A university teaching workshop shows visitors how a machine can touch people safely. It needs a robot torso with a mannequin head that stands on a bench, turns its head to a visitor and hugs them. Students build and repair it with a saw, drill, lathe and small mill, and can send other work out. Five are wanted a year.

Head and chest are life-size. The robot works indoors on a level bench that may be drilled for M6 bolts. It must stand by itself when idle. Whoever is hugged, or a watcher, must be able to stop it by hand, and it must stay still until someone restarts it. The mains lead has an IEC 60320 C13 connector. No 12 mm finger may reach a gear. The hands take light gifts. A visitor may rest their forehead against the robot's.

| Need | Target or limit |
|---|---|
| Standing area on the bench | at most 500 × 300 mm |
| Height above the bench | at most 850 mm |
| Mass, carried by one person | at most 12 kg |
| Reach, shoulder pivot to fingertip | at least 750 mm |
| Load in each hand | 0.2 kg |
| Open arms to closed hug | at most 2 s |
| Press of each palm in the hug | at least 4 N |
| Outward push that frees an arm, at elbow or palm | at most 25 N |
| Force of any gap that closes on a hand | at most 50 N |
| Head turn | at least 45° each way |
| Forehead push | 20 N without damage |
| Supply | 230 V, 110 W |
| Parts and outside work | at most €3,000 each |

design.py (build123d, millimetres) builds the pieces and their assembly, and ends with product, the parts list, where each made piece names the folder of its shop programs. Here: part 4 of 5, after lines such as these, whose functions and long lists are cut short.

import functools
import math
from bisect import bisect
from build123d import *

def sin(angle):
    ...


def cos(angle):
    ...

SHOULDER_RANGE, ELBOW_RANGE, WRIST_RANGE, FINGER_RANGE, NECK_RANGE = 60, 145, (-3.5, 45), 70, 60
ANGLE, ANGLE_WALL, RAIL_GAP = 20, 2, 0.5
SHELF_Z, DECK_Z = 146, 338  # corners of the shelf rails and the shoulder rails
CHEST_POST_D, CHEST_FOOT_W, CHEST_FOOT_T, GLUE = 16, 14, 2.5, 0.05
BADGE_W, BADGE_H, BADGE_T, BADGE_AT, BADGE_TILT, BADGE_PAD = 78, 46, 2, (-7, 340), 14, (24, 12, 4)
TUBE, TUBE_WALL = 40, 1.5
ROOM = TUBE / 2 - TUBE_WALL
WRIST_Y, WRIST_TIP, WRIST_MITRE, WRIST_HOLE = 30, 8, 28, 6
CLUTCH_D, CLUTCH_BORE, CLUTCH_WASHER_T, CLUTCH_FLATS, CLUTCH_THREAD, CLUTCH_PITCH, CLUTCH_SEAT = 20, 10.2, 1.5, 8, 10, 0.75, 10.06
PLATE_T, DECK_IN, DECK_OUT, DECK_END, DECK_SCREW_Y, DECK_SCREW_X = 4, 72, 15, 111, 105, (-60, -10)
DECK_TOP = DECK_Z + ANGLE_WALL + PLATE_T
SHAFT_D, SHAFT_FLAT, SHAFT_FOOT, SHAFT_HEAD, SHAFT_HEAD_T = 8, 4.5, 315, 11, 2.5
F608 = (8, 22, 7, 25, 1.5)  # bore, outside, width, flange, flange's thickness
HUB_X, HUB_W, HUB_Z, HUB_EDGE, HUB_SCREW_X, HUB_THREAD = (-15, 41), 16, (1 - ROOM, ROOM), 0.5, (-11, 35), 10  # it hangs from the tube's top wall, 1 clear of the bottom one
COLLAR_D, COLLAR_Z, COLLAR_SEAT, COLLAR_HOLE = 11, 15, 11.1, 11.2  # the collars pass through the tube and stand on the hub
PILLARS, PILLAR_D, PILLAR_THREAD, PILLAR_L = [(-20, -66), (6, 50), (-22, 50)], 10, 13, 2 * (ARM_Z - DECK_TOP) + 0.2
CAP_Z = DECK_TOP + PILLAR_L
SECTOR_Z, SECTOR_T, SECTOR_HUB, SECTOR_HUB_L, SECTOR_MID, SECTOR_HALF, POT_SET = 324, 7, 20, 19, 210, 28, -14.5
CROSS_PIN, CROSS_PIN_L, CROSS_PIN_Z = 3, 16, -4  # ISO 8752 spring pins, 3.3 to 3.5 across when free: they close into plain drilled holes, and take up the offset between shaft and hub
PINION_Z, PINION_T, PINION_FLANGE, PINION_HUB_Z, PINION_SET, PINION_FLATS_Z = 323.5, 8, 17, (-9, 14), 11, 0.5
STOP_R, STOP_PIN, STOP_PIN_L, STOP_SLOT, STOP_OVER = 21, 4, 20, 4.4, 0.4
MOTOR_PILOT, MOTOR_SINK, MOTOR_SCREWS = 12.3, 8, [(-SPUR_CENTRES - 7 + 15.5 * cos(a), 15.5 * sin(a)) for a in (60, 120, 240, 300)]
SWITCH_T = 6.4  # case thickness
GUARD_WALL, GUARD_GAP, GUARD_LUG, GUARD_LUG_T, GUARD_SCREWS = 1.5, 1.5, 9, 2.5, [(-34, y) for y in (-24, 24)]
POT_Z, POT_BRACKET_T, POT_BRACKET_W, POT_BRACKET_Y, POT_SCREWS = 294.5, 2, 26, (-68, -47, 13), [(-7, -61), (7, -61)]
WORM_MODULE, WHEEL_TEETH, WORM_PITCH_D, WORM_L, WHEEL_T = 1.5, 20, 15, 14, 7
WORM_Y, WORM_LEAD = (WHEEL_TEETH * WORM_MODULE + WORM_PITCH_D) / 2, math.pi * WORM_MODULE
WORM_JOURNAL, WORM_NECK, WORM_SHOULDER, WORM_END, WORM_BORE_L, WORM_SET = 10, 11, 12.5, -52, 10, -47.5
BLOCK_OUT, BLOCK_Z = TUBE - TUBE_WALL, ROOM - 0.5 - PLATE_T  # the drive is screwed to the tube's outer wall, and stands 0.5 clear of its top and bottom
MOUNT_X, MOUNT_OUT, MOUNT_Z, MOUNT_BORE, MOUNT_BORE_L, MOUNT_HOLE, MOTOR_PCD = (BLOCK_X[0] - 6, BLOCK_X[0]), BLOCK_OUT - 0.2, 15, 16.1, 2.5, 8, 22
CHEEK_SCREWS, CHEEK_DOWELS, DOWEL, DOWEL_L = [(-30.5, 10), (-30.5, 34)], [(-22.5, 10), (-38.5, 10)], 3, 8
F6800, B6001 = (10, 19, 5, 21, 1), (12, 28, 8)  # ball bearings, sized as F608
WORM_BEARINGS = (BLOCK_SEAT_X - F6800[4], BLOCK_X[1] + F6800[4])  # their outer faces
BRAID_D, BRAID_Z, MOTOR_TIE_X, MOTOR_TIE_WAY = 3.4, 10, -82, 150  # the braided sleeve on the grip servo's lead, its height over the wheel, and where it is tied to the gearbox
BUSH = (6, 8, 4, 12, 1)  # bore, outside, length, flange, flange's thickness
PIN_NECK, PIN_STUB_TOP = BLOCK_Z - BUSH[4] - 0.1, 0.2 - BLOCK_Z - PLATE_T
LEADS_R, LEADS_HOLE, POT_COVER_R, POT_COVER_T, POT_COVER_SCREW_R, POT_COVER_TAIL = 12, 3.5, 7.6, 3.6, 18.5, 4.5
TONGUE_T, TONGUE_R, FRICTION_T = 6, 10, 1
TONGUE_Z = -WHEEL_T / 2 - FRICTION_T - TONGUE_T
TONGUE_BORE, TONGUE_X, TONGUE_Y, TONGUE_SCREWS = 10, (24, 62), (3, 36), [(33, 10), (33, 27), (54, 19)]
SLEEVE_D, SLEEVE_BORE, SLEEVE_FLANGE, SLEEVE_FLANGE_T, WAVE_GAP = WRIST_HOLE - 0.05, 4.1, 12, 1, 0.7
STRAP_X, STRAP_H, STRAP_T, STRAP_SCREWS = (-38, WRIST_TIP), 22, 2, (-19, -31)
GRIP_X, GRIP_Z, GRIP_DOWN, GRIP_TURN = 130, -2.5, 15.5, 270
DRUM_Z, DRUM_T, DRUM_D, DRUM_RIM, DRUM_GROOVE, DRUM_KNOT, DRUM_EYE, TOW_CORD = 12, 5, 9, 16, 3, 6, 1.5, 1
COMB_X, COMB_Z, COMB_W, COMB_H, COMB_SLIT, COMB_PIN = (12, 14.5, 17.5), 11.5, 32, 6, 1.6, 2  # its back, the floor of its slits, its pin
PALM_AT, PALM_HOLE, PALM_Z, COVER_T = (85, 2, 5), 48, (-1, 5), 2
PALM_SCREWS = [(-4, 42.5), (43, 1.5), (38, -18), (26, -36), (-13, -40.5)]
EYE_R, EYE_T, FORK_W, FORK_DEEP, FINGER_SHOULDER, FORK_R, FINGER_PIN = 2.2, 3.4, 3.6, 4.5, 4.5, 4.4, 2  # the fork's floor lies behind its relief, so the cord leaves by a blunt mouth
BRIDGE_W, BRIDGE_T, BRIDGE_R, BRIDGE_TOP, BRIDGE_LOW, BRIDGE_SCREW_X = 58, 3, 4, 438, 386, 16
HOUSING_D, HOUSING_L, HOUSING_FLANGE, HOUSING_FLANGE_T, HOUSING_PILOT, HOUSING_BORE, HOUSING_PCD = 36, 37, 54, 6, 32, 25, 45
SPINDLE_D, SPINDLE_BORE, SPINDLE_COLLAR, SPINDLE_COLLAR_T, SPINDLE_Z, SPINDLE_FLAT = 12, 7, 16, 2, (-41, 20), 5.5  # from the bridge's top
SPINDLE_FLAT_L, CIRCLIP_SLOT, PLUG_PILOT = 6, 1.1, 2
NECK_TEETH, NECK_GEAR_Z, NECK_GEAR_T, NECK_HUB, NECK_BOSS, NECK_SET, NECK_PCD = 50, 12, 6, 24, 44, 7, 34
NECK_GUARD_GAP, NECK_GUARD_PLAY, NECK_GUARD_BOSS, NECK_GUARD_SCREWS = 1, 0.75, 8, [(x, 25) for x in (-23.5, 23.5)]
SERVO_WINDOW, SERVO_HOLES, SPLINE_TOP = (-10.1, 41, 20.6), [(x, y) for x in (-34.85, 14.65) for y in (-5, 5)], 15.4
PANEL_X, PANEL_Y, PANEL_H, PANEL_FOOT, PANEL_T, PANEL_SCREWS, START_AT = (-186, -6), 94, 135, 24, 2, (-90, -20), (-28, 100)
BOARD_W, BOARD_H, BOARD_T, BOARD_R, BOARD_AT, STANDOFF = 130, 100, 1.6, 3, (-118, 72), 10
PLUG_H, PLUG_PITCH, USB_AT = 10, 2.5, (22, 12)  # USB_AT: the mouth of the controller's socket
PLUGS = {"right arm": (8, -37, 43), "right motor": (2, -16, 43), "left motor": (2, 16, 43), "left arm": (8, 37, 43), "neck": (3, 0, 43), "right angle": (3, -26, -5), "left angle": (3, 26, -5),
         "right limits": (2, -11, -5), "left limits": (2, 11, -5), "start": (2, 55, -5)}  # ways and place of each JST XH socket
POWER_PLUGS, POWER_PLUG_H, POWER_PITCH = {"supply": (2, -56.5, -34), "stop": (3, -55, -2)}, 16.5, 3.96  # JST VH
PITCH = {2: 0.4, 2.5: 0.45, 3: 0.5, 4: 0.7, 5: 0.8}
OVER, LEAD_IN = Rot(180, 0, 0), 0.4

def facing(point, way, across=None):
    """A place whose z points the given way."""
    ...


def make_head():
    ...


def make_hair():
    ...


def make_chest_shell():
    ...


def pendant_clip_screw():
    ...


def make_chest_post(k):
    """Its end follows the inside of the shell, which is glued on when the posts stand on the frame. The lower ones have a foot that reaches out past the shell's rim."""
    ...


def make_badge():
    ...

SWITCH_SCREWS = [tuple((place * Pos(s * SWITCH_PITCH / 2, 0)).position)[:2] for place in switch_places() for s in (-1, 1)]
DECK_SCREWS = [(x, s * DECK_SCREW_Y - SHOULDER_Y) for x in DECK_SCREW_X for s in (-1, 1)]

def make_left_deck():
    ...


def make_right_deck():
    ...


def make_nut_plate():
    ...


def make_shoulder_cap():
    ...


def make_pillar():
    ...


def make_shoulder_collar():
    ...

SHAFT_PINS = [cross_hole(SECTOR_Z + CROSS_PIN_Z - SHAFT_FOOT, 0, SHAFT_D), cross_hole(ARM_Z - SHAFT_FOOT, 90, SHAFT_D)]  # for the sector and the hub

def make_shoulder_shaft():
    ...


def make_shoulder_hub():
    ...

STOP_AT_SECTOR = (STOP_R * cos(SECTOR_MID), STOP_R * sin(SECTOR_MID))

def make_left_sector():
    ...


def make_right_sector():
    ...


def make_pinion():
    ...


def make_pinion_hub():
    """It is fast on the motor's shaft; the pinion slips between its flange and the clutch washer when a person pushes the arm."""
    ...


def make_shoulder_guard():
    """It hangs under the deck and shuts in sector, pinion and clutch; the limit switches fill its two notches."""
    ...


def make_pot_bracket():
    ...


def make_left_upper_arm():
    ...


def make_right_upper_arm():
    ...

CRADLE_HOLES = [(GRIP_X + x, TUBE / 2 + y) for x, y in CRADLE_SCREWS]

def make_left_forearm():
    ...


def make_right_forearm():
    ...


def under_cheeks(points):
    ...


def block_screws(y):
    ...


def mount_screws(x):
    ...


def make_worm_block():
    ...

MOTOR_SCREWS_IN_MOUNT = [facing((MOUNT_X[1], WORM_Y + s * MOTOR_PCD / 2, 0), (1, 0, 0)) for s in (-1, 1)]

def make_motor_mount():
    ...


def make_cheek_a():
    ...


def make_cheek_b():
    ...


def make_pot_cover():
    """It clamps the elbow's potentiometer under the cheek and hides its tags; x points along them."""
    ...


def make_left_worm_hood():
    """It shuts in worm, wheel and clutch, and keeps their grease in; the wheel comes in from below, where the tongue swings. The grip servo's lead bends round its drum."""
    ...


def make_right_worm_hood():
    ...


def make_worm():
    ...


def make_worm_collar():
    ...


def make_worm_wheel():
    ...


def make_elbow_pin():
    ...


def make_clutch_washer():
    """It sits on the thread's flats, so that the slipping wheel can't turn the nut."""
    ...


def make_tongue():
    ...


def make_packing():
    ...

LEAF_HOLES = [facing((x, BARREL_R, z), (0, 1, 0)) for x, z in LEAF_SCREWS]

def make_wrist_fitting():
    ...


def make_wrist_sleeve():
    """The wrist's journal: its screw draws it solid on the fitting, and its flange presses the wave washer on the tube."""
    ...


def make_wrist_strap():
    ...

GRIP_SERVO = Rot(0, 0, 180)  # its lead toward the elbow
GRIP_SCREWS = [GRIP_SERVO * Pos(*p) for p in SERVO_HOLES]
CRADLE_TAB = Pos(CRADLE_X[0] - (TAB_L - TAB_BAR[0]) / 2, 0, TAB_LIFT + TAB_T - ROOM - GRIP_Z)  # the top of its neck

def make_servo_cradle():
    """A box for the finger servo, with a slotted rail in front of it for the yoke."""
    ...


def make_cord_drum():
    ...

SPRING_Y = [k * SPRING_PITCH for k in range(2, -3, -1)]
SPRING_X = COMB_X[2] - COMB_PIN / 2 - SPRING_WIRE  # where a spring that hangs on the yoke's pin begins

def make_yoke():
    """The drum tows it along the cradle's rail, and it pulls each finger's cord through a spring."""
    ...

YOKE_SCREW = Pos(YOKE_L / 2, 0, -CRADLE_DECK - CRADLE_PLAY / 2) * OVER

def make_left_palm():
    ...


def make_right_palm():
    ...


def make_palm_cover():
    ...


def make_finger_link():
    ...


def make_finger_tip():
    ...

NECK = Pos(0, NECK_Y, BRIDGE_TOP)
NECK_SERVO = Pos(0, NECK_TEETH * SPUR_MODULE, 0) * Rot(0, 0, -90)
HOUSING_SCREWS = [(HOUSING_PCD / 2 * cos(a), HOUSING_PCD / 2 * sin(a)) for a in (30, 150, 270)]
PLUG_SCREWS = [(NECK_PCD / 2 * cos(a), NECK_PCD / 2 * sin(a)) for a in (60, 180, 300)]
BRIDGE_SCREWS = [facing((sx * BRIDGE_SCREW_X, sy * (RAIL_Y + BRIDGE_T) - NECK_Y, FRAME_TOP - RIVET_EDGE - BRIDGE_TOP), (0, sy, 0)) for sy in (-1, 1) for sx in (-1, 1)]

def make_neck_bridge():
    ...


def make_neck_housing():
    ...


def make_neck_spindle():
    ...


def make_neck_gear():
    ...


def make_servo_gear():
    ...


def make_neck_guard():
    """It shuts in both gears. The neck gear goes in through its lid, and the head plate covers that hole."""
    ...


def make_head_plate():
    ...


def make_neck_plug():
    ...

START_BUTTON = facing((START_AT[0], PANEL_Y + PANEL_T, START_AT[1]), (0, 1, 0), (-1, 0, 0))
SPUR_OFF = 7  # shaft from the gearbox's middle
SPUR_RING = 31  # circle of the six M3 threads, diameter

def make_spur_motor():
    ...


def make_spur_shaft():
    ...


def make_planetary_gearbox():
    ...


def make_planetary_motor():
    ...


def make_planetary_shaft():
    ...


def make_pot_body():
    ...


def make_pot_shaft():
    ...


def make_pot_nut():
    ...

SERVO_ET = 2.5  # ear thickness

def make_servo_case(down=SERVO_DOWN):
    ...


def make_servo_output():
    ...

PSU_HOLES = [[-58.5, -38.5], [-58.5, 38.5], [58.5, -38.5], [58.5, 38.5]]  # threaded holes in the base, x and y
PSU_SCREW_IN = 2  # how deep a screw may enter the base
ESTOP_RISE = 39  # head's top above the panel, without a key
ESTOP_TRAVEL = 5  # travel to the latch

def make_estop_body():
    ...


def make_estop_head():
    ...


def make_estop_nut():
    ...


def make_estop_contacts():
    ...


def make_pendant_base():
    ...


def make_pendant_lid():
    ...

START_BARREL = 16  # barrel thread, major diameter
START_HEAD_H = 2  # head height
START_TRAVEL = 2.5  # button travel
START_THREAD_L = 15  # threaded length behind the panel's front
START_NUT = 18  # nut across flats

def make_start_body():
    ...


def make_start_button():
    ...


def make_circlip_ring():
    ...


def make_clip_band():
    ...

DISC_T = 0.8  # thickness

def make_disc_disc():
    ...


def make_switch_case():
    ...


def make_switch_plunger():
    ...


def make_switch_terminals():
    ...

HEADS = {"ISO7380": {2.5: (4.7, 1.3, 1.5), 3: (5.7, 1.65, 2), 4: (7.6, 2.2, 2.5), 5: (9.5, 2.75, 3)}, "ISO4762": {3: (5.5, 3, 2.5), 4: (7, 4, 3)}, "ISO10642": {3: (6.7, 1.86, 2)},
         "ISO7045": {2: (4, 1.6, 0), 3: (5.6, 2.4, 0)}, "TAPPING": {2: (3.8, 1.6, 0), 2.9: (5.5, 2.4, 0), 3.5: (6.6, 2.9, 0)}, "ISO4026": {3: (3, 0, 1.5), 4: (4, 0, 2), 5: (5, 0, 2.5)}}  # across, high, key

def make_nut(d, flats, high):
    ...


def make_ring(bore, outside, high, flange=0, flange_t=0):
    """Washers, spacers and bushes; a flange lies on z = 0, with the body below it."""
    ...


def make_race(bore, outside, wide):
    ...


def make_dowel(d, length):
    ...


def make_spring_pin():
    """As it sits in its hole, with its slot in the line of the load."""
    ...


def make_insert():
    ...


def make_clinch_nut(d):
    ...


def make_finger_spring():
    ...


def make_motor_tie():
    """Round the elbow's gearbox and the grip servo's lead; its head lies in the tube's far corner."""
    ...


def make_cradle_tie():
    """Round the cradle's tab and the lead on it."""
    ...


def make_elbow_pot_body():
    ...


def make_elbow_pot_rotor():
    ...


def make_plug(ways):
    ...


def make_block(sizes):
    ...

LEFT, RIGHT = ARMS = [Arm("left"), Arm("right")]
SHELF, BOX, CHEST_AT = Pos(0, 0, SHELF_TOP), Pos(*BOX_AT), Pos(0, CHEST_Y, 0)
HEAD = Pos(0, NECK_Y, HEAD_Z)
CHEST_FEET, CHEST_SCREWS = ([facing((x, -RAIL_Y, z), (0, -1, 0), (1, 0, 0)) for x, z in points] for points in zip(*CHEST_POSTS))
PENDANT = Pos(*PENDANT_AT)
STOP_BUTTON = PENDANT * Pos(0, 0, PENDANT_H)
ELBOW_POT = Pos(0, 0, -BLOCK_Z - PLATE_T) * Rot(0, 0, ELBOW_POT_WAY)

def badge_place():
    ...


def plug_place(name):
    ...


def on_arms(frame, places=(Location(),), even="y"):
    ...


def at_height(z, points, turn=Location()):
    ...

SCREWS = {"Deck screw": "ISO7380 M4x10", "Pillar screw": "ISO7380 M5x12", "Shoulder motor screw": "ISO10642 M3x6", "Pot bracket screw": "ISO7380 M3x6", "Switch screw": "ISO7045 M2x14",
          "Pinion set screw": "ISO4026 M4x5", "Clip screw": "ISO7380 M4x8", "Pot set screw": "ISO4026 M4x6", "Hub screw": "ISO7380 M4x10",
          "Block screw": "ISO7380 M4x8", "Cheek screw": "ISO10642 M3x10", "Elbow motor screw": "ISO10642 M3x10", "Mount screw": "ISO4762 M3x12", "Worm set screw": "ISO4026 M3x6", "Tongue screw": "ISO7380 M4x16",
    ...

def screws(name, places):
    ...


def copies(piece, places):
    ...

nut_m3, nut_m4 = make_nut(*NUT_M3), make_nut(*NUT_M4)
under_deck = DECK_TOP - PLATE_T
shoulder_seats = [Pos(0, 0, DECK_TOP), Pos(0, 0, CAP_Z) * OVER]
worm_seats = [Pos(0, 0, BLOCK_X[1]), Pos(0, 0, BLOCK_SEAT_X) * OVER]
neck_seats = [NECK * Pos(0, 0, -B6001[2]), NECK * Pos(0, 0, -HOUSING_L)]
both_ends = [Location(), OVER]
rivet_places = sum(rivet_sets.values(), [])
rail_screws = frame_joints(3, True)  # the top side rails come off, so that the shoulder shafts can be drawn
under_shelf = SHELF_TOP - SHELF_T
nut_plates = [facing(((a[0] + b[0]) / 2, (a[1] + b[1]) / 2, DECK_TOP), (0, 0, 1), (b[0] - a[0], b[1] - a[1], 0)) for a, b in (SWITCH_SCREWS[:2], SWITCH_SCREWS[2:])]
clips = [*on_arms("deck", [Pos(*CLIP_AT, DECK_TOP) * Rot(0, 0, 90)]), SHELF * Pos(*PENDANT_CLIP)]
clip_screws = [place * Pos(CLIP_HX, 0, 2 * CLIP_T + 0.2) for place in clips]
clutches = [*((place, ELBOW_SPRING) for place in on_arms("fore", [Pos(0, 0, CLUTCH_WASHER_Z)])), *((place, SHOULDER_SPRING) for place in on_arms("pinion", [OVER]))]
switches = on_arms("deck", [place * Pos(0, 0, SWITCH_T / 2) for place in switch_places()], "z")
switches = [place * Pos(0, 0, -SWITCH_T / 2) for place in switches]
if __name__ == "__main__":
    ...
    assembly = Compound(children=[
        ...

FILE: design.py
        *copies(make_plug(8), [plug_place(name) for name in PLUGS if PLUGS[name][0] == 8]),  # Arm plug
        SHELF * START_BUTTON * make_start_body(),  # Start button body-1
        SHELF * START_BUTTON * make_start_button(),  # Start button-1
        SHELF * START_BUTTON * Pos(0, 0, -PANEL_T) * OVER * make_nut(START_BARREL, START_NUT, 3),  # Start button nut-1
        PENDANT * make_pendant_base(),  # Stop box-1
        PENDANT * make_pendant_lid(),  # Stop box lid-1
        STOP_BUTTON * make_estop_body(),  # Stop button body-1
        STOP_BUTTON * make_estop_head(),  # Stop button head-1
        STOP_BUTTON * make_estop_nut(),  # Stop button nut-1
        STOP_BUTTON * make_estop_contacts(),  # Stop button contacts-1

        LEFT.put(LEFT.deck * Pos(0, 0, DECK_TOP - PLATE_T / 2)) * make_left_deck(),  # Left deck-1
        RIGHT.put(RIGHT.deck * Pos(0, 0, DECK_TOP - PLATE_T / 2), "z") * make_right_deck(),  # Right deck-1
        *copies(make_clip_band(), clips),  # Cable clip
        *copies(make_ring(4.3, 9, 0.8), clip_screws),  # Clip washer
        *screws("Clip screw", [place * Pos(0, 0, 0.8) for place in clip_screws]),  # Clip screw
        Pos(*pendant_clip_screw(), under_shelf) * OVER * make_clinch_nut(4),  # Clip nut-1
        *copies(make_shoulder_cap(), on_arms("deck", [Pos(0, 0, CAP_Z + PLATE_T / 2)], "z")),  # Shoulder cap
        *screws("Deck screw", on_arms("deck", at_height(DECK_TOP, DECK_SCREWS))),  # Deck screw
        *copies(make_clinch_nut(4), on_arms("deck", at_height(DECK_Z, DECK_SCREWS, OVER))),  # Deck nut
        *copies(make_pillar(), on_arms("deck", at_height(DECK_TOP, PILLARS))),  # Pillar
        *screws("Pillar screw", on_arms("deck", at_height(under_deck, PILLARS, OVER) + at_height(CAP_Z + PLATE_T, PILLARS))),  # Pillar screw
        *copies(make_ring(12.2, *F608[1:]), on_arms("deck", shoulder_seats)),  # Shoulder bearing outer ring
        *copies(make_race(F608[0], 12.1, F608[2]), on_arms("deck", [seat * Pos(0, 0, F608[4] - F608[2]) for seat in shoulder_seats])),  # Shoulder bearing inner ring
        *copies(make_shoulder_collar(), on_arms("upper", [end * Pos(0, 0, COLLAR_Z) for end in both_ends])),  # Shoulder collar
        *copies(make_shoulder_shaft(), on_arms("shaft", [Pos(0, 0, SHAFT_FOOT)])),  # Shoulder shaft
        *copies(make_spur_motor(), on_arms("motor", even="x")),  # Shoulder motor
        *copies(make_spur_shaft(), on_arms("pinion", [facing((0, 0, DECK_TOP - PINION_Z), (0, 0, -1), (0, 1, 0))], "x")),  # Shoulder motor shaft
        *screws("Shoulder motor screw", on_arms("deck", at_height(under_deck + (MOTOR_SINK - HEADS["ISO10642"][3][0]) / 2, MOTOR_SCREWS, OVER))),  # Shoulder motor screw
        *copies(make_pinion_hub(), on_arms("pinion")),  # Pinion hub
        *copies(make_pinion(), on_arms("pinion")),  # Pinion
        *screws("Pinion set screw", on_arms("pinion", [facing((7.5, 0, PINION_SET), (1, 0, 0))])),  # Pinion set screw
        LEFT.put(LEFT.shaft * Pos(0, 0, SECTOR_Z)) * make_left_sector(),  # Left sector-1
        RIGHT.put(RIGHT.shaft * Pos(0, 0, SECTOR_Z)) * make_right_sector(),  # Right sector-1
        *copies(make_dowel(STOP_PIN, STOP_PIN_L), on_arms("shaft", [Pos(*STOP_AT_SECTOR, SECTOR_Z)])),  # Stop pin
        *copies(make_spring_pin(), on_arms("shaft", [Pos(0, 0, SHAFT_FOOT) * mouth * Pos(0, 0, -(SHAFT_D + CROSS_PIN_L) / 2) for mouth, _ in SHAFT_PINS])),  # Cross pin
        *screws("Pot set screw", on_arms("shaft", [facing((-7.5, 0, SECTOR_Z + POT_SET), (-1, 0, 0))])),  # Pot set screw
        *copies(make_pot_bracket(), on_arms("deck", [Pos(0, 0, POT_Z)], "x")),  # Pot bracket
        *screws("Pot bracket screw", on_arms("deck", at_height(under_deck - POT_BRACKET_T, POT_SCREWS, OVER))),  # Pot bracket screw
        *copies(make_pot_body(), on_arms("deck", [Pos(0, 0, POT_Z) * Rot(0, 0, -90)])),  # Shoulder pot
        *copies(make_pot_nut(), on_arms("deck", [Pos(0, 0, POT_Z)])),  # Shoulder pot nut
        *copies(make_pot_shaft(), on_arms("shaft", [Pos(0, 0, POT_Z) * Rot(0, 0, 90)], "x")),  # Shoulder pot shaft
        *copies(make_switch_case(), switches),  # Limit switch
        *copies(make_switch_plunger(), switches),  # Limit switch plunger
        *copies(make_switch_terminals(), switches),  # Limit switch terminals
        *copies(make_nut_plate(), on_arms("deck", nut_plates)),  # Nut plate
        *screws("Switch screw", on_arms("deck", at_height(under_deck - SWITCH_T, SWITCH_SCREWS, OVER))),  # Switch screw
        *copies(make_shoulder_guard(), on_arms("deck", [Pos(0, 0, under_deck)])),  # Shoulder guard
        *screws("Guard screw", on_arms("deck", at_height(under_deck - GUARD_LUG_T, GUARD_SCREWS, OVER))),  # Guard screw

        LEFT.put(LEFT.pin) * make_left_upper_arm(),  # Left upper arm-1
        RIGHT.put(RIGHT.pin, "z") * make_right_upper_arm(),  # Right upper arm-1
        *copies(make_shoulder_hub(), on_arms("upper")),  # Shoulder hub
        *screws("Hub screw", on_arms("upper", [Pos(x, 0, TUBE / 2) for x in HUB_SCREW_X])),  # Hub screw
        *copies(make_worm_block(), on_arms("pin", even="z")),  # Worm block
        *screws("Block screw", on_arms("pin", block_screws(TUBE))),  # Block screw
        *copies(make_motor_mount(), on_arms("pin", even="z")),  # Motor mount
        *screws("Mount screw", on_arms("pin", mount_screws(MOUNT_X[0]))),  # Mount screw
        *copies(make_dowel(DOWEL, DOWEL_L), on_arms("pin", [place * Pos(0, 0, -DOWEL_L / 2) for place in under_cheeks(CHEEK_DOWELS)])),  # Cheek dowel
        LEFT.put(LEFT.pin) * make_left_worm_hood(),  # Left worm hood-1
        RIGHT.put(RIGHT.pin, "z") * make_right_worm_hood(),  # Right worm hood-1
        *copies(make_cheek_a(), [LEFT.put(LEFT.pin * Pos(0, 0, BLOCK_Z)), RIGHT.put(RIGHT.pin * Pos(0, 0, -BLOCK_Z), "z")]),  # Cheek A
        *copies(make_cheek_b(), [LEFT.put(LEFT.pin * Pos(0, 0, -BLOCK_Z)), RIGHT.put(RIGHT.pin * Pos(0, 0, BLOCK_Z), "z")]),  # Cheek B
        *screws("Cheek screw", on_arms("pin", [place * Pos(0, 0, PLATE_T - 0.05) for place in under_cheeks(CHEEK_SCREWS)])),  # Cheek screw
        *copies(make_ring(*BUSH), on_arms("pin", [end * Pos(0, 0, -BLOCK_Z) for end in both_ends])),  # Elbow bush
        *copies(make_ring(13, *F6800[1:]), on_arms("worm", worm_seats)),  # Worm bearing outer ring
        *copies(make_race(F6800[0], 12.9, F6800[2]), on_arms("worm", [seat * Pos(0, 0, F6800[4] - F6800[2]) for seat in worm_seats])),  # Worm bearing inner ring
        *copies(make_worm(), on_arms("worm")),  # Worm
        *copies(make_worm_collar(), on_arms("worm", [Pos(0, 0, WORM_BEARINGS[0])])),  # Worm collar
        *screws("Worm set screw", on_arms("worm", [facing((8.5, 0, WORM_SET), (1, 0, 0))])),  # Worm set screw
        *copies(make_planetary_gearbox(), on_arms("worm", [Pos(0, 0, MOUNT_X[0]) * Rot(0, 0, 45)])),  # Elbow gearbox
        *copies(make_planetary_motor(), on_arms("worm", [Pos(0, 0, MOUNT_X[0]) * Rot(0, 0, 90)])),  # Elbow motor
        *copies(make_planetary_shaft(), on_arms("worm", [Pos(0, 0, MOUNT_X[0])])),  # Elbow motor shaft
        *screws("Elbow motor screw", on_arms("pin", [place * Pos(0, 0, -0.05) for place in MOTOR_SCREWS_IN_MOUNT])),  # Elbow motor screw
        *copies(make_motor_tie(), on_arms("pin", [Pos(MOTOR_TIE_X, WORM_Y, 0)], "x")),  # Motor tie
        *copies(make_elbow_pot_body(), on_arms("pin", [ELBOW_POT])),  # Elbow pot
        *copies(make_pot_cover(), on_arms("pin", [ELBOW_POT])),  # Pot cover
        *screws("Pot cover screw", on_arms("pin", [ELBOW_POT * Pos(POT_COVER_SCREW_R, 0, 0.05 - POT_COVER_T) * OVER])),  # Pot cover screw
        *copies(make_elbow_pot_rotor(), on_arms("fore", [Pos(0, 0, -BLOCK_Z - PLATE_T)])),  # Elbow pot rotor
        *copies(make_elbow_pin(), on_arms("fore")),  # Elbow pin
        *copies(make_tongue(), on_arms("fore", [Pos(0, 0, TONGUE_Z + TONGUE_T / 2)], "z")),  # Tongue
        *copies(make_ring(CLUTCH_BORE, CLUTCH_D, FRICTION_T), on_arms("fore", [Pos(0, 0, TONGUE_Z + TONGUE_T), Pos(0, 0, WHEEL_T / 2)])),  # Friction washer
        *copies(make_worm_wheel(), on_arms("pin", [Rot(0, 0, 90)], "z")),  # Worm wheel
        *copies(make_clutch_washer(), [place for place, _ in clutches]),  # Clutch washer
        *copies(make_disc_disc(), [place * Pos(0, 0, CLUTCH_WASHER_T + k * DISC_T) for place, _ in clutches for k in (0, 1)]),  # Clutch spring
        *copies(make_nut(CLUTCH_THREAD, 16, 5), [place * Pos(0, 0, CLUTCH_WASHER_T + spring) for place, spring in clutches]),  # Clutch nut

        LEFT.put(LEFT.fore) * make_left_forearm(),  # Left forearm-1
        RIGHT.put(RIGHT.fore, "z") * make_right_forearm(),  # Right forearm-1
        *copies(make_packing(), on_arms("fore", [Pos(0, 0, (TONGUE_Z - ROOM) / 2)], "z")),  # Packing
        *screws("Tongue screw", on_arms("fore", at_height(-TUBE / 2, TONGUE_SCREWS, OVER))),  # Tongue screw
        *copies(make_servo_cradle(), on_arms("grip")),  # Servo cradle
        *screws("Cradle screw", on_arms("fore", at_height(-TUBE / 2, CRADLE_HOLES, OVER))),  # Cradle screw
        *copies(make_cradle_tie(), on_arms("grip", [CRADLE_TAB], "x")),  # Cradle tie
        *copies(make_servo_case(GRIP_DOWN), on_arms("grip", [GRIP_SERVO])),  # Grip servo
        *copies(make_servo_output(), on_arms("grip", [GRIP_SERVO])),  # Grip servo output
        *screws("Grip servo screw", on_arms("grip", [place * Pos(0, 0, SERVO_ET) for place in GRIP_SCREWS])),  # Grip servo screw
        *copies(make_cord_drum(), on_arms("grip", [GRIP_SERVO * Pos(0, 0, DRUM_Z)])),  # Cord drum
        *screws("Drum screw", on_arms("grip", [Pos(0, 0, DRUM_Z + DRUM_T)])),  # Drum screw
        *copies(make_yoke(), on_arms("yoke")),  # Yoke
        *copies(make_dowel(COMB_PIN, COMB_W), on_arms("yoke", [facing((COMB_X[2], -COMB_W / 2, COMB_Z), (0, 1, 0))])),  # Yoke pin
        *copies(make_finger_spring(), on_arms("yoke", [Pos(SPRING_X, y, COMB_Z) for y in SPRING_Y])),  # Finger spring
        *copies(make_ring(3.2, 9, 0.8), on_arms("yoke", [YOKE_SCREW])),  # Yoke washer
        *screws("Yoke screw", on_arms("yoke", [YOKE_SCREW * Pos(0, 0, 0.8)])),  # Yoke screw
        *copies(make_wrist_strap(), on_arms("tip", [facing((0, TUBE - WRIST_Y, 0), (0, 1, 0), (1, 0, 0))])),  # Wrist strap
        *screws("Strap screw", on_arms("tip", [facing((x, TUBE - WRIST_Y + STRAP_T, 0), (0, 1, 0)) for x in STRAP_SCREWS])),  # Strap screw
        *copies(make_wrist_fitting(), on_arms("hand", even="z")),  # Wrist fitting
        *copies(make_ring(6.4, 12, 0.5), on_arms("hand", [end * Pos(0, 0, TUBE / 2) for end in both_ends])),  # Wave washer
        *copies(make_wrist_sleeve(), on_arms("hand", [end * Pos(0, 0, TUBE / 2 + WAVE_GAP) for end in both_ends])),  # Wrist sleeve
        *screws("Wrist screw", on_arms("hand", [end * Pos(0, 0, TUBE / 2 + WAVE_GAP + SLEEVE_FLANGE_T) for end in both_ends])),  # Wrist screw
        *screws("Leaf screw", on_arms("hand", LEAF_HOLES)),  # Leaf screw
        LEFT.put(LEFT.palm) * make_left_palm(),  # Left palm-1
        RIGHT.put(RIGHT.palm, "z") * make_right_palm(),  # Right palm-1
        *copies(make_palm_cover(), on_arms("palm", [Pos(0, 0, PALM_Z[0] - COVER_T / 2)], "z")),  # Palm cover
        *screws("Palm screw", on_arms("palm", at_height(PALM_Z[0] - COVER_T, PALM_SCREWS, OVER))),  # Palm screw
        *copies(make_finger_link(), [arm.put(place, "z") for arm in ARMS for finger in arm.fingers for place in finger[:2]]),  # Finger link
        *copies(make_finger_tip(), [arm.put(finger[2], "z") for arm in ARMS for finger in arm.fingers]),  # Finger tip
        *copies(make_dowel(FINGER_PIN, 8), [arm.put(place * Pos(0, 0, -4)) for arm in ARMS for finger in arm.fingers for place in finger]),  # Finger pin

        NECK * make_neck_bridge(),  # Neck bridge-1
        *screws("Bridge screw", [NECK * place for place in BRIDGE_SCREWS]),  # Bridge screw
        *copies(make_clinch_nut(4), [NECK * place * Pos(0, 0, -BRIDGE_T - ANGLE_WALL) * OVER for place in BRIDGE_SCREWS]),  # Bridge nut
        NECK * make_neck_housing(),  # Neck housing-1
        *screws("Housing screw", [NECK * Pos(*p) for p in HOUSING_SCREWS]),  # Housing screw
        *copies(make_race(17.2, *B6001[1:]), neck_seats),  # Neck bearing outer ring
        *copies(make_race(B6001[0], 17.1, B6001[2]), neck_seats),  # Neck bearing inner ring
        NECK * make_neck_spindle(),  # Neck spindle-1
        NECK * Pos(0, 0, -HOUSING_L - CIRCLIP_SLOT) * make_circlip_ring(),  # Circlip-1
        NECK * NECK_SERVO * make_servo_case(),  # Neck servo-1
        NECK * NECK_SERVO * make_servo_output(),  # Neck servo output-1
        *screws("Neck servo screw", [NECK * NECK_SERVO * Pos(*p, SERVO_ET) for p in SERVO_HOLES]),  # Neck servo screw
        *copies(nut_m3, [NECK * NECK_SERVO * Pos(*p, -BRIDGE_T) * OVER * Rot(0, 0, 30) for p in SERVO_HOLES]),  # Neck servo nut
        NECK * NECK_SERVO * make_servo_gear(),  # Servo gear-1
        *screws("Servo gear screw", [NECK * NECK_SERVO * Pos(0, 0, NECK_GEAR_Z + NECK_GEAR_T)]),  # Servo gear screw
        NECK * make_neck_guard(),  # Neck guard-1
        *screws("Neck guard screw", [NECK * place for place in at_height(-BRIDGE_T, NECK_GUARD_SCREWS, OVER)]),  # Neck guard screw
        NECK * make_neck_gear(),  # Neck gear-1
        *screws("Neck set screw", [NECK * facing((SPINDLE_FLAT + 6, 0, NECK_SET), (1, 0, 0))]),  # Neck set screw
        HEAD * make_head_plate(),  # Head plate-1
        HEAD * make_neck_plug(),  # Neck plug-1
        *screws("Plug screw", [NECK * place for place in at_height(NECK_GEAR_Z, PLUG_SCREWS, OVER)]),  # Plug screw
        HEAD * make_head(),  # Head-1
        HEAD * make_hair(),  # Hair-1

        CHEST_AT * make_chest_shell(),  # Chest shell-1
        CHEST_FEET[0] * make_chest_post(0),  # Lower right chest post-1
        CHEST_FEET[1] * make_chest_post(1),  # Lower left chest post-1
        CHEST_FEET[2] * make_chest_post(2),  # Hem chest post-1
        CHEST_FEET[3] * make_chest_post(3),  # Upper right chest post-1
        CHEST_FEET[4] * make_chest_post(4),  # Upper left chest post-1
        *screws("Chest foot screw", [place * Pos(0, 0, CHEST_FOOT_T) for place in CHEST_SCREWS[:3]]),  # Chest foot screw
        *copies(make_clinch_nut(3), [place * Pos(0, 0, -ANGLE_WALL) * OVER for place in CHEST_SCREWS[:3]]),  # Chest nut
        *copies(make_insert(), [place * OVER for place in CHEST_SCREWS[3:]]),  # Chest insert
        *screws("Chest screw", [place * Pos(0, 0, -ANGLE_WALL) * OVER for place in CHEST_SCREWS[3:]]),  # Chest screw
        badge_place() * make_block(BADGE_PAD),  # Badge tape-1
        badge_place() * Pos(0, 0, BADGE_PAD[2]) * make_badge(),  # Badge-1
    ])

    def made(name, material, finish, **more):
        return {name: {"folder": name.lower().replace(" ", "_"), "material": material, "finish": finish, **more}}

    def bought(name, material, finish, grams, **more):
        return {"bought": name, "material": material, "finish": finish, "grams": grams, **more}

    def thread(d, start, end, male=False, pitch=None):
        return {"male": male, "d": d, "pitch": pitch or PITCH[d], "from": list(start), "to": list(end)}

    def numbers(name, first, last):
        return [f"{name}-{k}" for k in range(first, last + 1)]

    def world(place, x=0, y=0, z=0):
        return list((place * Pos(x, y, z)).position)

    def put(what, way=None, travel=25):
        what = [what] if isinstance(what, str) else what
        return {"put": what, "from": list(way), "travel": travel} if way else {"put": what}

    def group(name, steps, way, travel, **more):
        return [{"group": name, "steps": steps}, put("@" + name, way, travel) | more]

    def tied(name):
        return {"put": [name], "in_place": "tied"}

    def lead(d, finish, *stations):
        """A cable through stations (body, point) or (body, point, direction)."""
        points = [Vector(*s[1]) for s in stations]
        runs = [(b - a).normalized() for a, b in zip(points, points[1:])]
        ways = [runs[0], *((a + b).normalized() for a, b in zip(runs, runs[1:])), runs[-1]]
        return {"d": d, "finish": finish, "through": [[s[0], list(p), list(s[2] if len(s) > 2 else w)] for s, p, w in zip(stations, points, ways)]}

    def three_leads(colours, *stations, across=(0, 0, 1.2), tags=None, sleeved=()):
        """Three cores side by side, or bunched in a sleeve, from three ways of a plug to three tags that lie this far apart."""
        shifts = [(PLUG_PITCH, 0, 0)] * 2 + [(0, 0, 0) if s in sleeved else across for s in stations[2:-2]] + [tags or across] * 2
        return [lead(1.2, colour, *((s[0], Vector(*s[1]) + Vector(*shift) * k, *s[2:]) for s, shift in zip(stations, shifts))) for k, colour in zip((-1, 0, 1), colours)]

    def fixed(*points):
        return [("frame", p) for p in points]

    def from_plug(name, way_no=0, out=12):
        pitch, high = (PLUG_PITCH, PLUG_H) if name in PLUGS else (POWER_PITCH, POWER_PLUG_H)
        return [("frame", world(plug_place(name), way_no * pitch, 0, z), (0, -1, 0)) for z in (high, high + out)]

    ALU, SECTION, SHEET, STEEL = "aluminium 6061-T6", "aluminium 6063-T6", "aluminium 5052-H32", "steel C45"
    SPUR_NAME, PLANETARY_NAME = "gear motor 37 mm, 12 V, 20 rpm, 0.9 N m", "planetary gear motor 28 mm, 12 V, 220 rpm, 0.2 N m"
    SERVO_NAME, GRIP_NAME = "hobby servo standard 60 g, digital, 180 deg, 2 N m", "hobby servo low-profile 48 g, digital, metal gears, output in two ball bearings, 270 deg, 1.2 N m"
    POT_NAME, ELBOW_POT_NAME = "rotary potentiometer 16 mm, 10k linear, D shaft 20, M7", "hollow-shaft potentiometer 12 mm, 10k linear, 4 mm D bore, with locating peg"
    STOP_NAME, INLET_NAME = "emergency stop button 22 mm, 40 mm head, twist release, 1 NC, 10 A", "IEC appliance inlet with switch and fuse, C14, 10 A, screwed"
    F608_NAME, SWITCH_NAME = "flanged ball bearing F608ZZ, 8 x 22 x 7", "subminiature microswitch 20 x 10 x 6.4, 5 A 250 V, solder"
    RIVET_NAME, LUG_NAME = "blind rivet 3.2 x 8, dome, aluminium, grip 3.5 to 5", "crimp ring terminal M4, red, 0.5-1.5 mm2"
    START_NAME, PENDANT_NAME = "panel push button 16 mm, momentary, flush, 3 A", "push-button box 68 x 68 x 53, one 22 mm hole, yellow lid"
    POST_NAMES = [f"Post {letter}" for letter in "ABCD"]
    CHEST_POST_NAMES = [f"{place} chest post" for place in ("Lower right", "Lower left", "Hem", "Upper right", "Upper left")]
    POT_CORES, SERVO_CORES = ("red", "white", "black"), ("brown", "red", "orange")
    pieces = {name: {"bought": size} for name, size in SCREWS.items()}
    for name in ("Bridge screw", "Chest foot screw", "Wrist screw", "Leaf screw", "Palm screw", "Earth screw"):
        pieces[name]["finish"] = "zinc steel"
    for name in (*POST_NAMES, "Bottom rail", "Shelf rail", "Shoulder rail", "Top rail", "Rear bottom rail", "Rear shelf rail", "Rear shoulder rail", "Rear top rail", "Side rail", "Top side rail",
                 "Left upper arm", "Right upper arm", "Left forearm", "Right forearm"):
        pieces |= made(name, SECTION, "aluminium")
    for name in ("Left deck", "Right deck", "Nut plate", "Shoulder cap", "Pillar", "Shoulder collar", "Shoulder hub", "Worm block", "Motor mount", "Cheek A", "Cheek B", "Cord drum", "Packing", "Wrist fitting", "Wrist strap",
                 "Left palm", "Right palm", "Palm cover", "Neck housing", "Neck gear", "Head plate", "Bench pad"):
        pieces |= made(name, ALU, "aluminium")
    for name in ("Left sector", "Right sector", "Worm", "Worm collar", "Elbow pin", "Pinion hub", "Clutch washer", "Neck spindle"):
        pieces |= made(name, STEEL, "steel")
    for name in (*CHEST_POST_NAMES, "Left worm hood", "Right worm hood", "Yoke"):
        pieces |= made(name, "PA12", "white plastic")
    for name in ("Shoulder guard", "Neck guard"):
        pieces |= made(name, "PA12", "grey plastic")
    for name, low, high in (("Elbow pin", WHEEL_T / 2, PIN_NECK), ("Pinion hub", PINION_HUB_Z[0], 0)):
        pieces[name]["threads"] = [thread(CLUTCH_THREAD, (0, 0, low), (0, 0, high), True, CLUTCH_PITCH)]

    pieces |= made("Shelf", SHEET, "aluminium") | made("Pot bracket", SHEET, "aluminium") | made("Panel", SHEET, "#3a3a3c paint") | made("Neck bridge", SHEET, "#5c5c64 paint")
    pieces |= made("Supply chassis", "steel DC01", "#787b78 paint") | made("Supply cover", "steel DC01", "#787b78 paint") | made("Control board", "FR4", "green")
    pieces |= made("Pinion", "brass C360", "brass") | made("Worm wheel", "phosphor bronze", "bronze") | made("Servo gear", "acetal (POM)", "black plastic")
    pieces |= made("Shoulder shaft", "alloy steel 42CrMo4", "steel") | made("Wrist sleeve", STEEL, "steel")
    pieces |= made("Finger link", "aluminium 7075-T6", "aluminium") | made("Finger tip", "aluminium 7075-T6", "aluminium") | made("Tongue", "aluminium 7075-T6", "aluminium")
    pieces |= made("Servo cradle", "PA12", "black plastic") | made("Pot cover", "PA12", "black plastic") | made("Neck plug", "plywood", "birch") | made("Badge", "acrylic", "#dcdce0 plastic")
    pieces |= made("Head", "PA12", "#dcaa80 paint") | made("Hair", "PA12", "#a8482c paint") | made("Chest shell", "ABS", "#bf8a44 plastic")
    pieces |= {
        **{name: {"bought": "ISO4032 M4"} for name in ("Earth nut", "Panel nut")},
        **{name: {"bought": "CLINCH M3"} for name in ("Rail nut", "Inlet nut", "Chest nut")},
        **{name: {"bought": "CLINCH M4"} for name in ("Deck nut", "Bridge nut", "Clip nut")},
        "Neck servo nut": {"bought": "ISO4032 M3"}, "Cheek dowel": {"bought": "ISO2338 3x8"}, "Yoke pin": {"bought": "ISO2338 2x32"}, "Clip washer": {"bought": "ISO7089 M4"},
        "Cable clip": bought("nylon P-clip 6 mm, 10 wide, M4, black", "pa6", "black plastic", 0.65, flexible=True),
        "Cable tie": bought("cable tie 3.6 x 200, nylon, 180 N", "pa66", "natural white nylon", 0.96, flexible=True),
        **{name: bought("cable tie 2.5 x 160, nylon, 80 N", "pa66", "natural white nylon", 0.45, flexible=True) for name in ("Motor tie", "Cradle tie")},
        "Stop pin": bought("hardened dowel pin 4 m6 x 20, steel, ISO 8734", "hardened steel, 60 HRC", "ground steel", 1.97),
        "Cross pin": bought("slotted spring pin ISO 8752 3 x 16, heavy duty, 6.32 kN", "spring steel", "oiled spring steel", 0.53, flexible=True),
        **{f"Neck bearing {part} ring": {"bought": "BEARING 6001"} for part in ("outer", "inner")},
        **{f"Worm bearing {part} ring": bought("flanged ball bearing F6800ZZ, 10 x 19 x 5", "bearing steel", "steel", grams) for part, grams in (("outer", 4.3), ("inner", 1.8))},
        "Clutch nut": {"bought": "ISO4035 M10x0.75"}, "Finger pin": {"bought": "ISO2338 2x8"}, "Foot": {"bought": "FOOT 12x3"},
        "Yoke washer": bought("large or penny washer ISO7093 M3, 9 x 0.8, zinc steel", "steel", "zinc steel", 0.35), "Chest insert": {"bought": "INSERT M4x6"},
        "Finger spring": bought("extension spring with loops, wire 0.7, outside 6, 42 long, 0.40 N/mm, 3 N initial tension", "spring steel", "zinc steel", 2.2, flexible=True),
        "Wave washer": {"bought": "DIN137 M6"},
        "Earth washer": bought("serrated lock washer DIN 6798 A, 4.3 x 8 x 0.5", "spring steel", "zinc steel", 0.14),
        "Rivet": bought(RIVET_NAME, "aluminium AlMg3.5", "aluminium", 0.19, set=True), "Rivet mandrel": bought(RIVET_NAME, "mild steel", "zinc steel", 0.22, set=True),
        "Gland": {"bought": "GLAND M12"},  # one grips the stop button's lead, the other the two 12 V leads and the frame's earth, which share a sleeve there that isn't drawn
        "Gland nut": bought("hex lock nut M12x1.5, 15 across flats, 2.8 high", "brass", "nickel", 2.3, threads=[thread(12, (0, 0, 0), (0, 0, 2.8), False, 1.5)]),
        "Badge tape": bought("double-sided foam tape pad 24 x 12 x 4", "foam", "white", 0.2),
        "Standoff": bought("aluminium round spacer M3 x 10, threaded, outside 6", "aluminium", "aluminium", 0.6, threads=[thread(3, (0, 0, 0), (0, 0, STANDOFF))]),
        "Earth lug": bought(LUG_NAME, "copper, tinned", "tin", 0.56), "Earth lug sleeve": bought(LUG_NAME, "pvc", "red plastic", 0.08),
        "Power supply": bought("enclosed power supply 12 V 150 W, 12.5 A, 159 x 97 x 30", "aluminium", "aluminium", 480, threads=[thread(3, (*p, 0), (*p, PSU_SCREW_IN)) for p in PSU_HOLES]),
        "Mains inlet": bought(INLET_NAME, "pa6", "black plastic", 28), "Mains rocker": bought(INLET_NAME, "pc", "red plastic", 1.5),
        "Start button body": bought(START_NAME, "stainless steel", "stainless", 11, threads=[thread(START_BARREL, (0, 0, -START_THREAD_L), (0, 0, -0.5), True, 1)]),
        "Start button nut": bought("hex lock nut M16x1, 18 across flats, 3 high", "brass", "nickel", 2, threads=[thread(START_BARREL, (0, 0, 0), (0, 0, 3), False, 1)]), "Start button": bought(START_NAME, "stainless steel", "stainless", 2),
        "Stop box": bought(PENDANT_NAME, "pc", "grey plastic", 40), "Stop box lid": bought(PENDANT_NAME, "pc", "yellow plastic", 35),
        "Stop button body": bought(STOP_NAME, "pa6", "black plastic", 14, threads=[thread(22, (0, 0, -13), (0, 0, -0.5), True, 1.5)]),
        "Stop button nut": bought(STOP_NAME, "pa6", "grey plastic", 4, threads=[thread(22, (0, 0, -8), (0, 0, -2), False, 1.5)]),
        "Stop button head": bought(STOP_NAME, "pa6", "red plastic", 14), "Stop button contacts": bought(STOP_NAME, "pa6", "grey plastic", 17),
        **{name: bought(f"JST XH connector, {ways}-way socket with its keyed plug, 3 A a way", "pa6", "white plastic", 0.2 * ways) for name, ways in (("Two-way plug", 2), ("Three-way plug", 3), ("Arm plug", 8))},
        **{name: bought(f"JST VH connector, {ways}-way socket with its latching plug, 10 A a way", "pa6", "white plastic", 0.6 * ways) for name, ways in (("Supply plug", 2), ("Stop plug", 3))},
        "Shoulder bearing outer ring": bought(F608_NAME, "bearing steel", "steel", 10), "Shoulder bearing inner ring": bought(F608_NAME, "bearing steel", "steel", 3),
        "Shoulder motor": bought(SPUR_NAME, "steel", "zinc steel", 163, threads=[thread(3, (x, y, 0), (x, y, -3)) for a in range(30, 360, 60) for x, y in [(SPUR_RING / 2 * cos(a), SPUR_RING / 2 * sin(a) - SPUR_OFF)]]),
        "Shoulder motor shaft": bought(SPUR_NAME, "steel", "steel", 7),
        "Shoulder pot": bought(POT_NAME, "zinc steel", "zinc steel", 6.5, threads=[thread(7, (0, 0, 1), (0, 0, 7), True, 0.75)]),
        "Shoulder pot nut": bought(POT_NAME, "nickel brass", "nickel", 0.8, threads=[thread(7, (0, 0, 2), (0, 0, 4.5), False, 0.75)]),
        "Shoulder pot shaft": bought(POT_NAME, "aluminium", "aluminium", 1.6),
        "Limit switch": bought(SWITCH_NAME, "pbt", "black plastic", 1.3), "Limit switch plunger": bought(SWITCH_NAME, "pbt", "red plastic", 0.02),
        "Limit switch terminals": bought(SWITCH_NAME, "brass", "silver-plated", 0.28),
        "Elbow gearbox": bought(PLANETARY_NAME, "steel and zinc", "steel", 70.2, threads=[thread(3, (x, y, 0), (x, y, -5)) for a in range(45, 360, 90) for x, y in [(MOTOR_PCD / 2 * cos(a), MOTOR_PCD / 2 * sin(a))]]),
        "Elbow motor": bought(PLANETARY_NAME, "zinc steel", "grey zinc steel", 85), "Elbow motor shaft": bought(PLANETARY_NAME, "steel C45", "steel", 5.3),
        "Elbow bush": bought("flanged plain bush 6 x 8 x 4, flange 12, plastic", "bearing plastic, runs dry", "dark grey plastic", 0.23),
        "Elbow pot": bought(ELBOW_POT_NAME, "pbt", "black plastic", 1), "Elbow pot rotor": bought(ELBOW_POT_NAME, "pbt", "white plastic", 0.2),
        "Friction washer": bought("hardened thrust washer 10.2 x 20 x 1, ground", "hardened steel, 60 HRC", "ground steel", 1.8),
        "Clutch spring": bought("disc spring DIN 2093 B, 20 x 10.2 x 0.8, 748 N", "spring steel 51CrV4", "phosphated, dark grey", 1.46, flexible=True),
        "Grip servo": bought(GRIP_NAME, "pa6, glass-filled", "black plastic", 46.8), "Grip servo output": bought(GRIP_NAME, "brass", "brass", 1.2, threads=[thread(3, (0, 0, SPLINE_TOP), (0, 0, 10.6))]),
        "Neck servo": bought(SERVO_NAME, "pa6, glass-filled", "black plastic", 58.8), "Neck servo output": bought(SERVO_NAME, "brass", "brass", 1.2, threads=[thread(3, (0, 0, SPLINE_TOP), (0, 0, 10.6))]),
        "Circlip": bought("shaft circlip DIN 471 12 x 1, groove 11.5 x 1.1", "spring steel", "blackened spring steel", 0.5, flexible=True),
    }

    X, Y, Z, BACK_X, FRONT, BELOW = (1, 0, 0), (0, 1, 0), (0, 0, 1), (-1, 0, 0), (0, -1, 0), (0, 0, -1)
    FINGERS, FINGER_PARTS = ("thumb", "index", "middle", "ring", "little"), ("base", "middle", "tip")
    bodies = {
        "frame": [],
        "head": ["Head-1", "Hair-1", "Neck plug-1", "Head plate-1", "Neck gear-1", "Neck set screw-1", "Neck spindle-1", "Circlip-1", *numbers("Plug screw", 1, 3), *numbers("Neck bearing inner ring", 1, 2)],
        "neck servo": ["Neck servo output-1", "Servo gear-1", "Servo gear screw-1"],
        "stop button": ["Stop button head-1"],
        "start button": ["Start button-1"],
    }
    joints = [
        {"name": "neck", "type": "hinge", "on": "frame", "moves": "head", "at": world(NECK), "axis": Z, "range": [-NECK_RANGE, NECK_RANGE]},
        {"name": "neck servo", "type": "hinge", "on": "frame", "moves": "neck servo", "at": world(NECK * NECK_SERVO), "axis": Z},
        {"name": "stop button", "type": "slide", "on": "frame", "moves": "stop button", "at": world(STOP_BUTTON, z=ESTOP_RISE), "axis": BELOW, "range": [0, ESTOP_TRAVEL]},
        {"name": "start button", "type": "slide", "on": "frame", "moves": "start button", "at": world(SHELF * START_BUTTON, z=START_HEAD_H), "axis": FRONT, "range": [0, START_TRAVEL]},
    ]
    couples = [{"follows": "neck servo", "drive": "neck", "ratio": -1, "between": ["Servo gear-1", "Neck gear-1"]}]
    drives = [{"joint": "neck", "by": ["Neck servo-1", "Neck servo output-1"], "rated": 0.6, "peak": 1.7, "speed": 60}]
    joins = [["Hair-1", "Head-1", "glue"], ["Neck plug-1", "Head-1", "glue"], ["Badge tape-1", "Chest shell-1", "glue"], ["Badge-1", "Badge tape-1", "glue"], ["Cable tie-1", "Rear top rail-1", "tie"]]
    clinched = {f"Top side rail-{k}": [f"Rail nut-{j}" for j, place in enumerate(rail_screws, 1) if place.position.X * side > 0] for k, side in ((1, 1), (2, -1))}
    clinched |= {"Supply chassis-1": numbers("Inlet nut", 1, 2), "Shelf-1": ["Clip nut-1"], "Shelf rail-1": numbers("Chest nut", 1, 2), "Bottom rail-1": ["Chest nut-3"]}
    clinched |= {"Shoulder rail-1": numbers("Deck nut", 1, 8)[::2], "Rear shoulder rail-1": numbers("Deck nut", 2, 8)[::2], "Top rail-1": numbers("Bridge nut", 1, 2), "Rear top rail-1": numbers("Bridge nut", 3, 4)}
    joins += [[nut, sheet, "press"] for sheet, nuts in clinched.items() for nut in nuts]
    joins += [[ring_, "Neck spindle-1", "press"] for ring_ in numbers("Neck bearing inner ring", 1, 2)]  # the outer rings slide in their seats, so that no press fit goes through the balls
    joins += [[f"Rivet mandrel-{k + 1}", f"Rivet-{k + 1}", "crimp"] for k in range(len(rivet_places))]  # the set sleeve closes on the stem
    joins += [[foot, rail, "glue"] for foot, rail in zip(numbers("Foot", 1, 4), ["Bottom rail-1", "Rear bottom rail-1"] * 2)]
    joins += [[f"Bench pad-{k + 1}", f"Side rail-{k // 2 + 1}", "glue"] for k in range(4)]
    joins += [[f"{name}-1", "Chest shell-1", "glue"] for name in CHEST_POST_NAMES]
    joins += [[f"Chest insert-{k}", f"{name}-1", "press"] for k, name in enumerate(CHEST_POST_NAMES[3:], 1)]  # the inserts are melted in
    PLUG_COPIES = [*numbers("Two-way plug", 1, 5), *numbers("Three-way plug", 1, 3), "Supply plug-1", "Stop plug-1", *numbers("Arm plug", 1, 2)]
    joins += [[plug, "Control board-1", "solder"] for plug in PLUG_COPIES]
    stops, followers, tools, cables, arm_steps = [], [], [], [], []
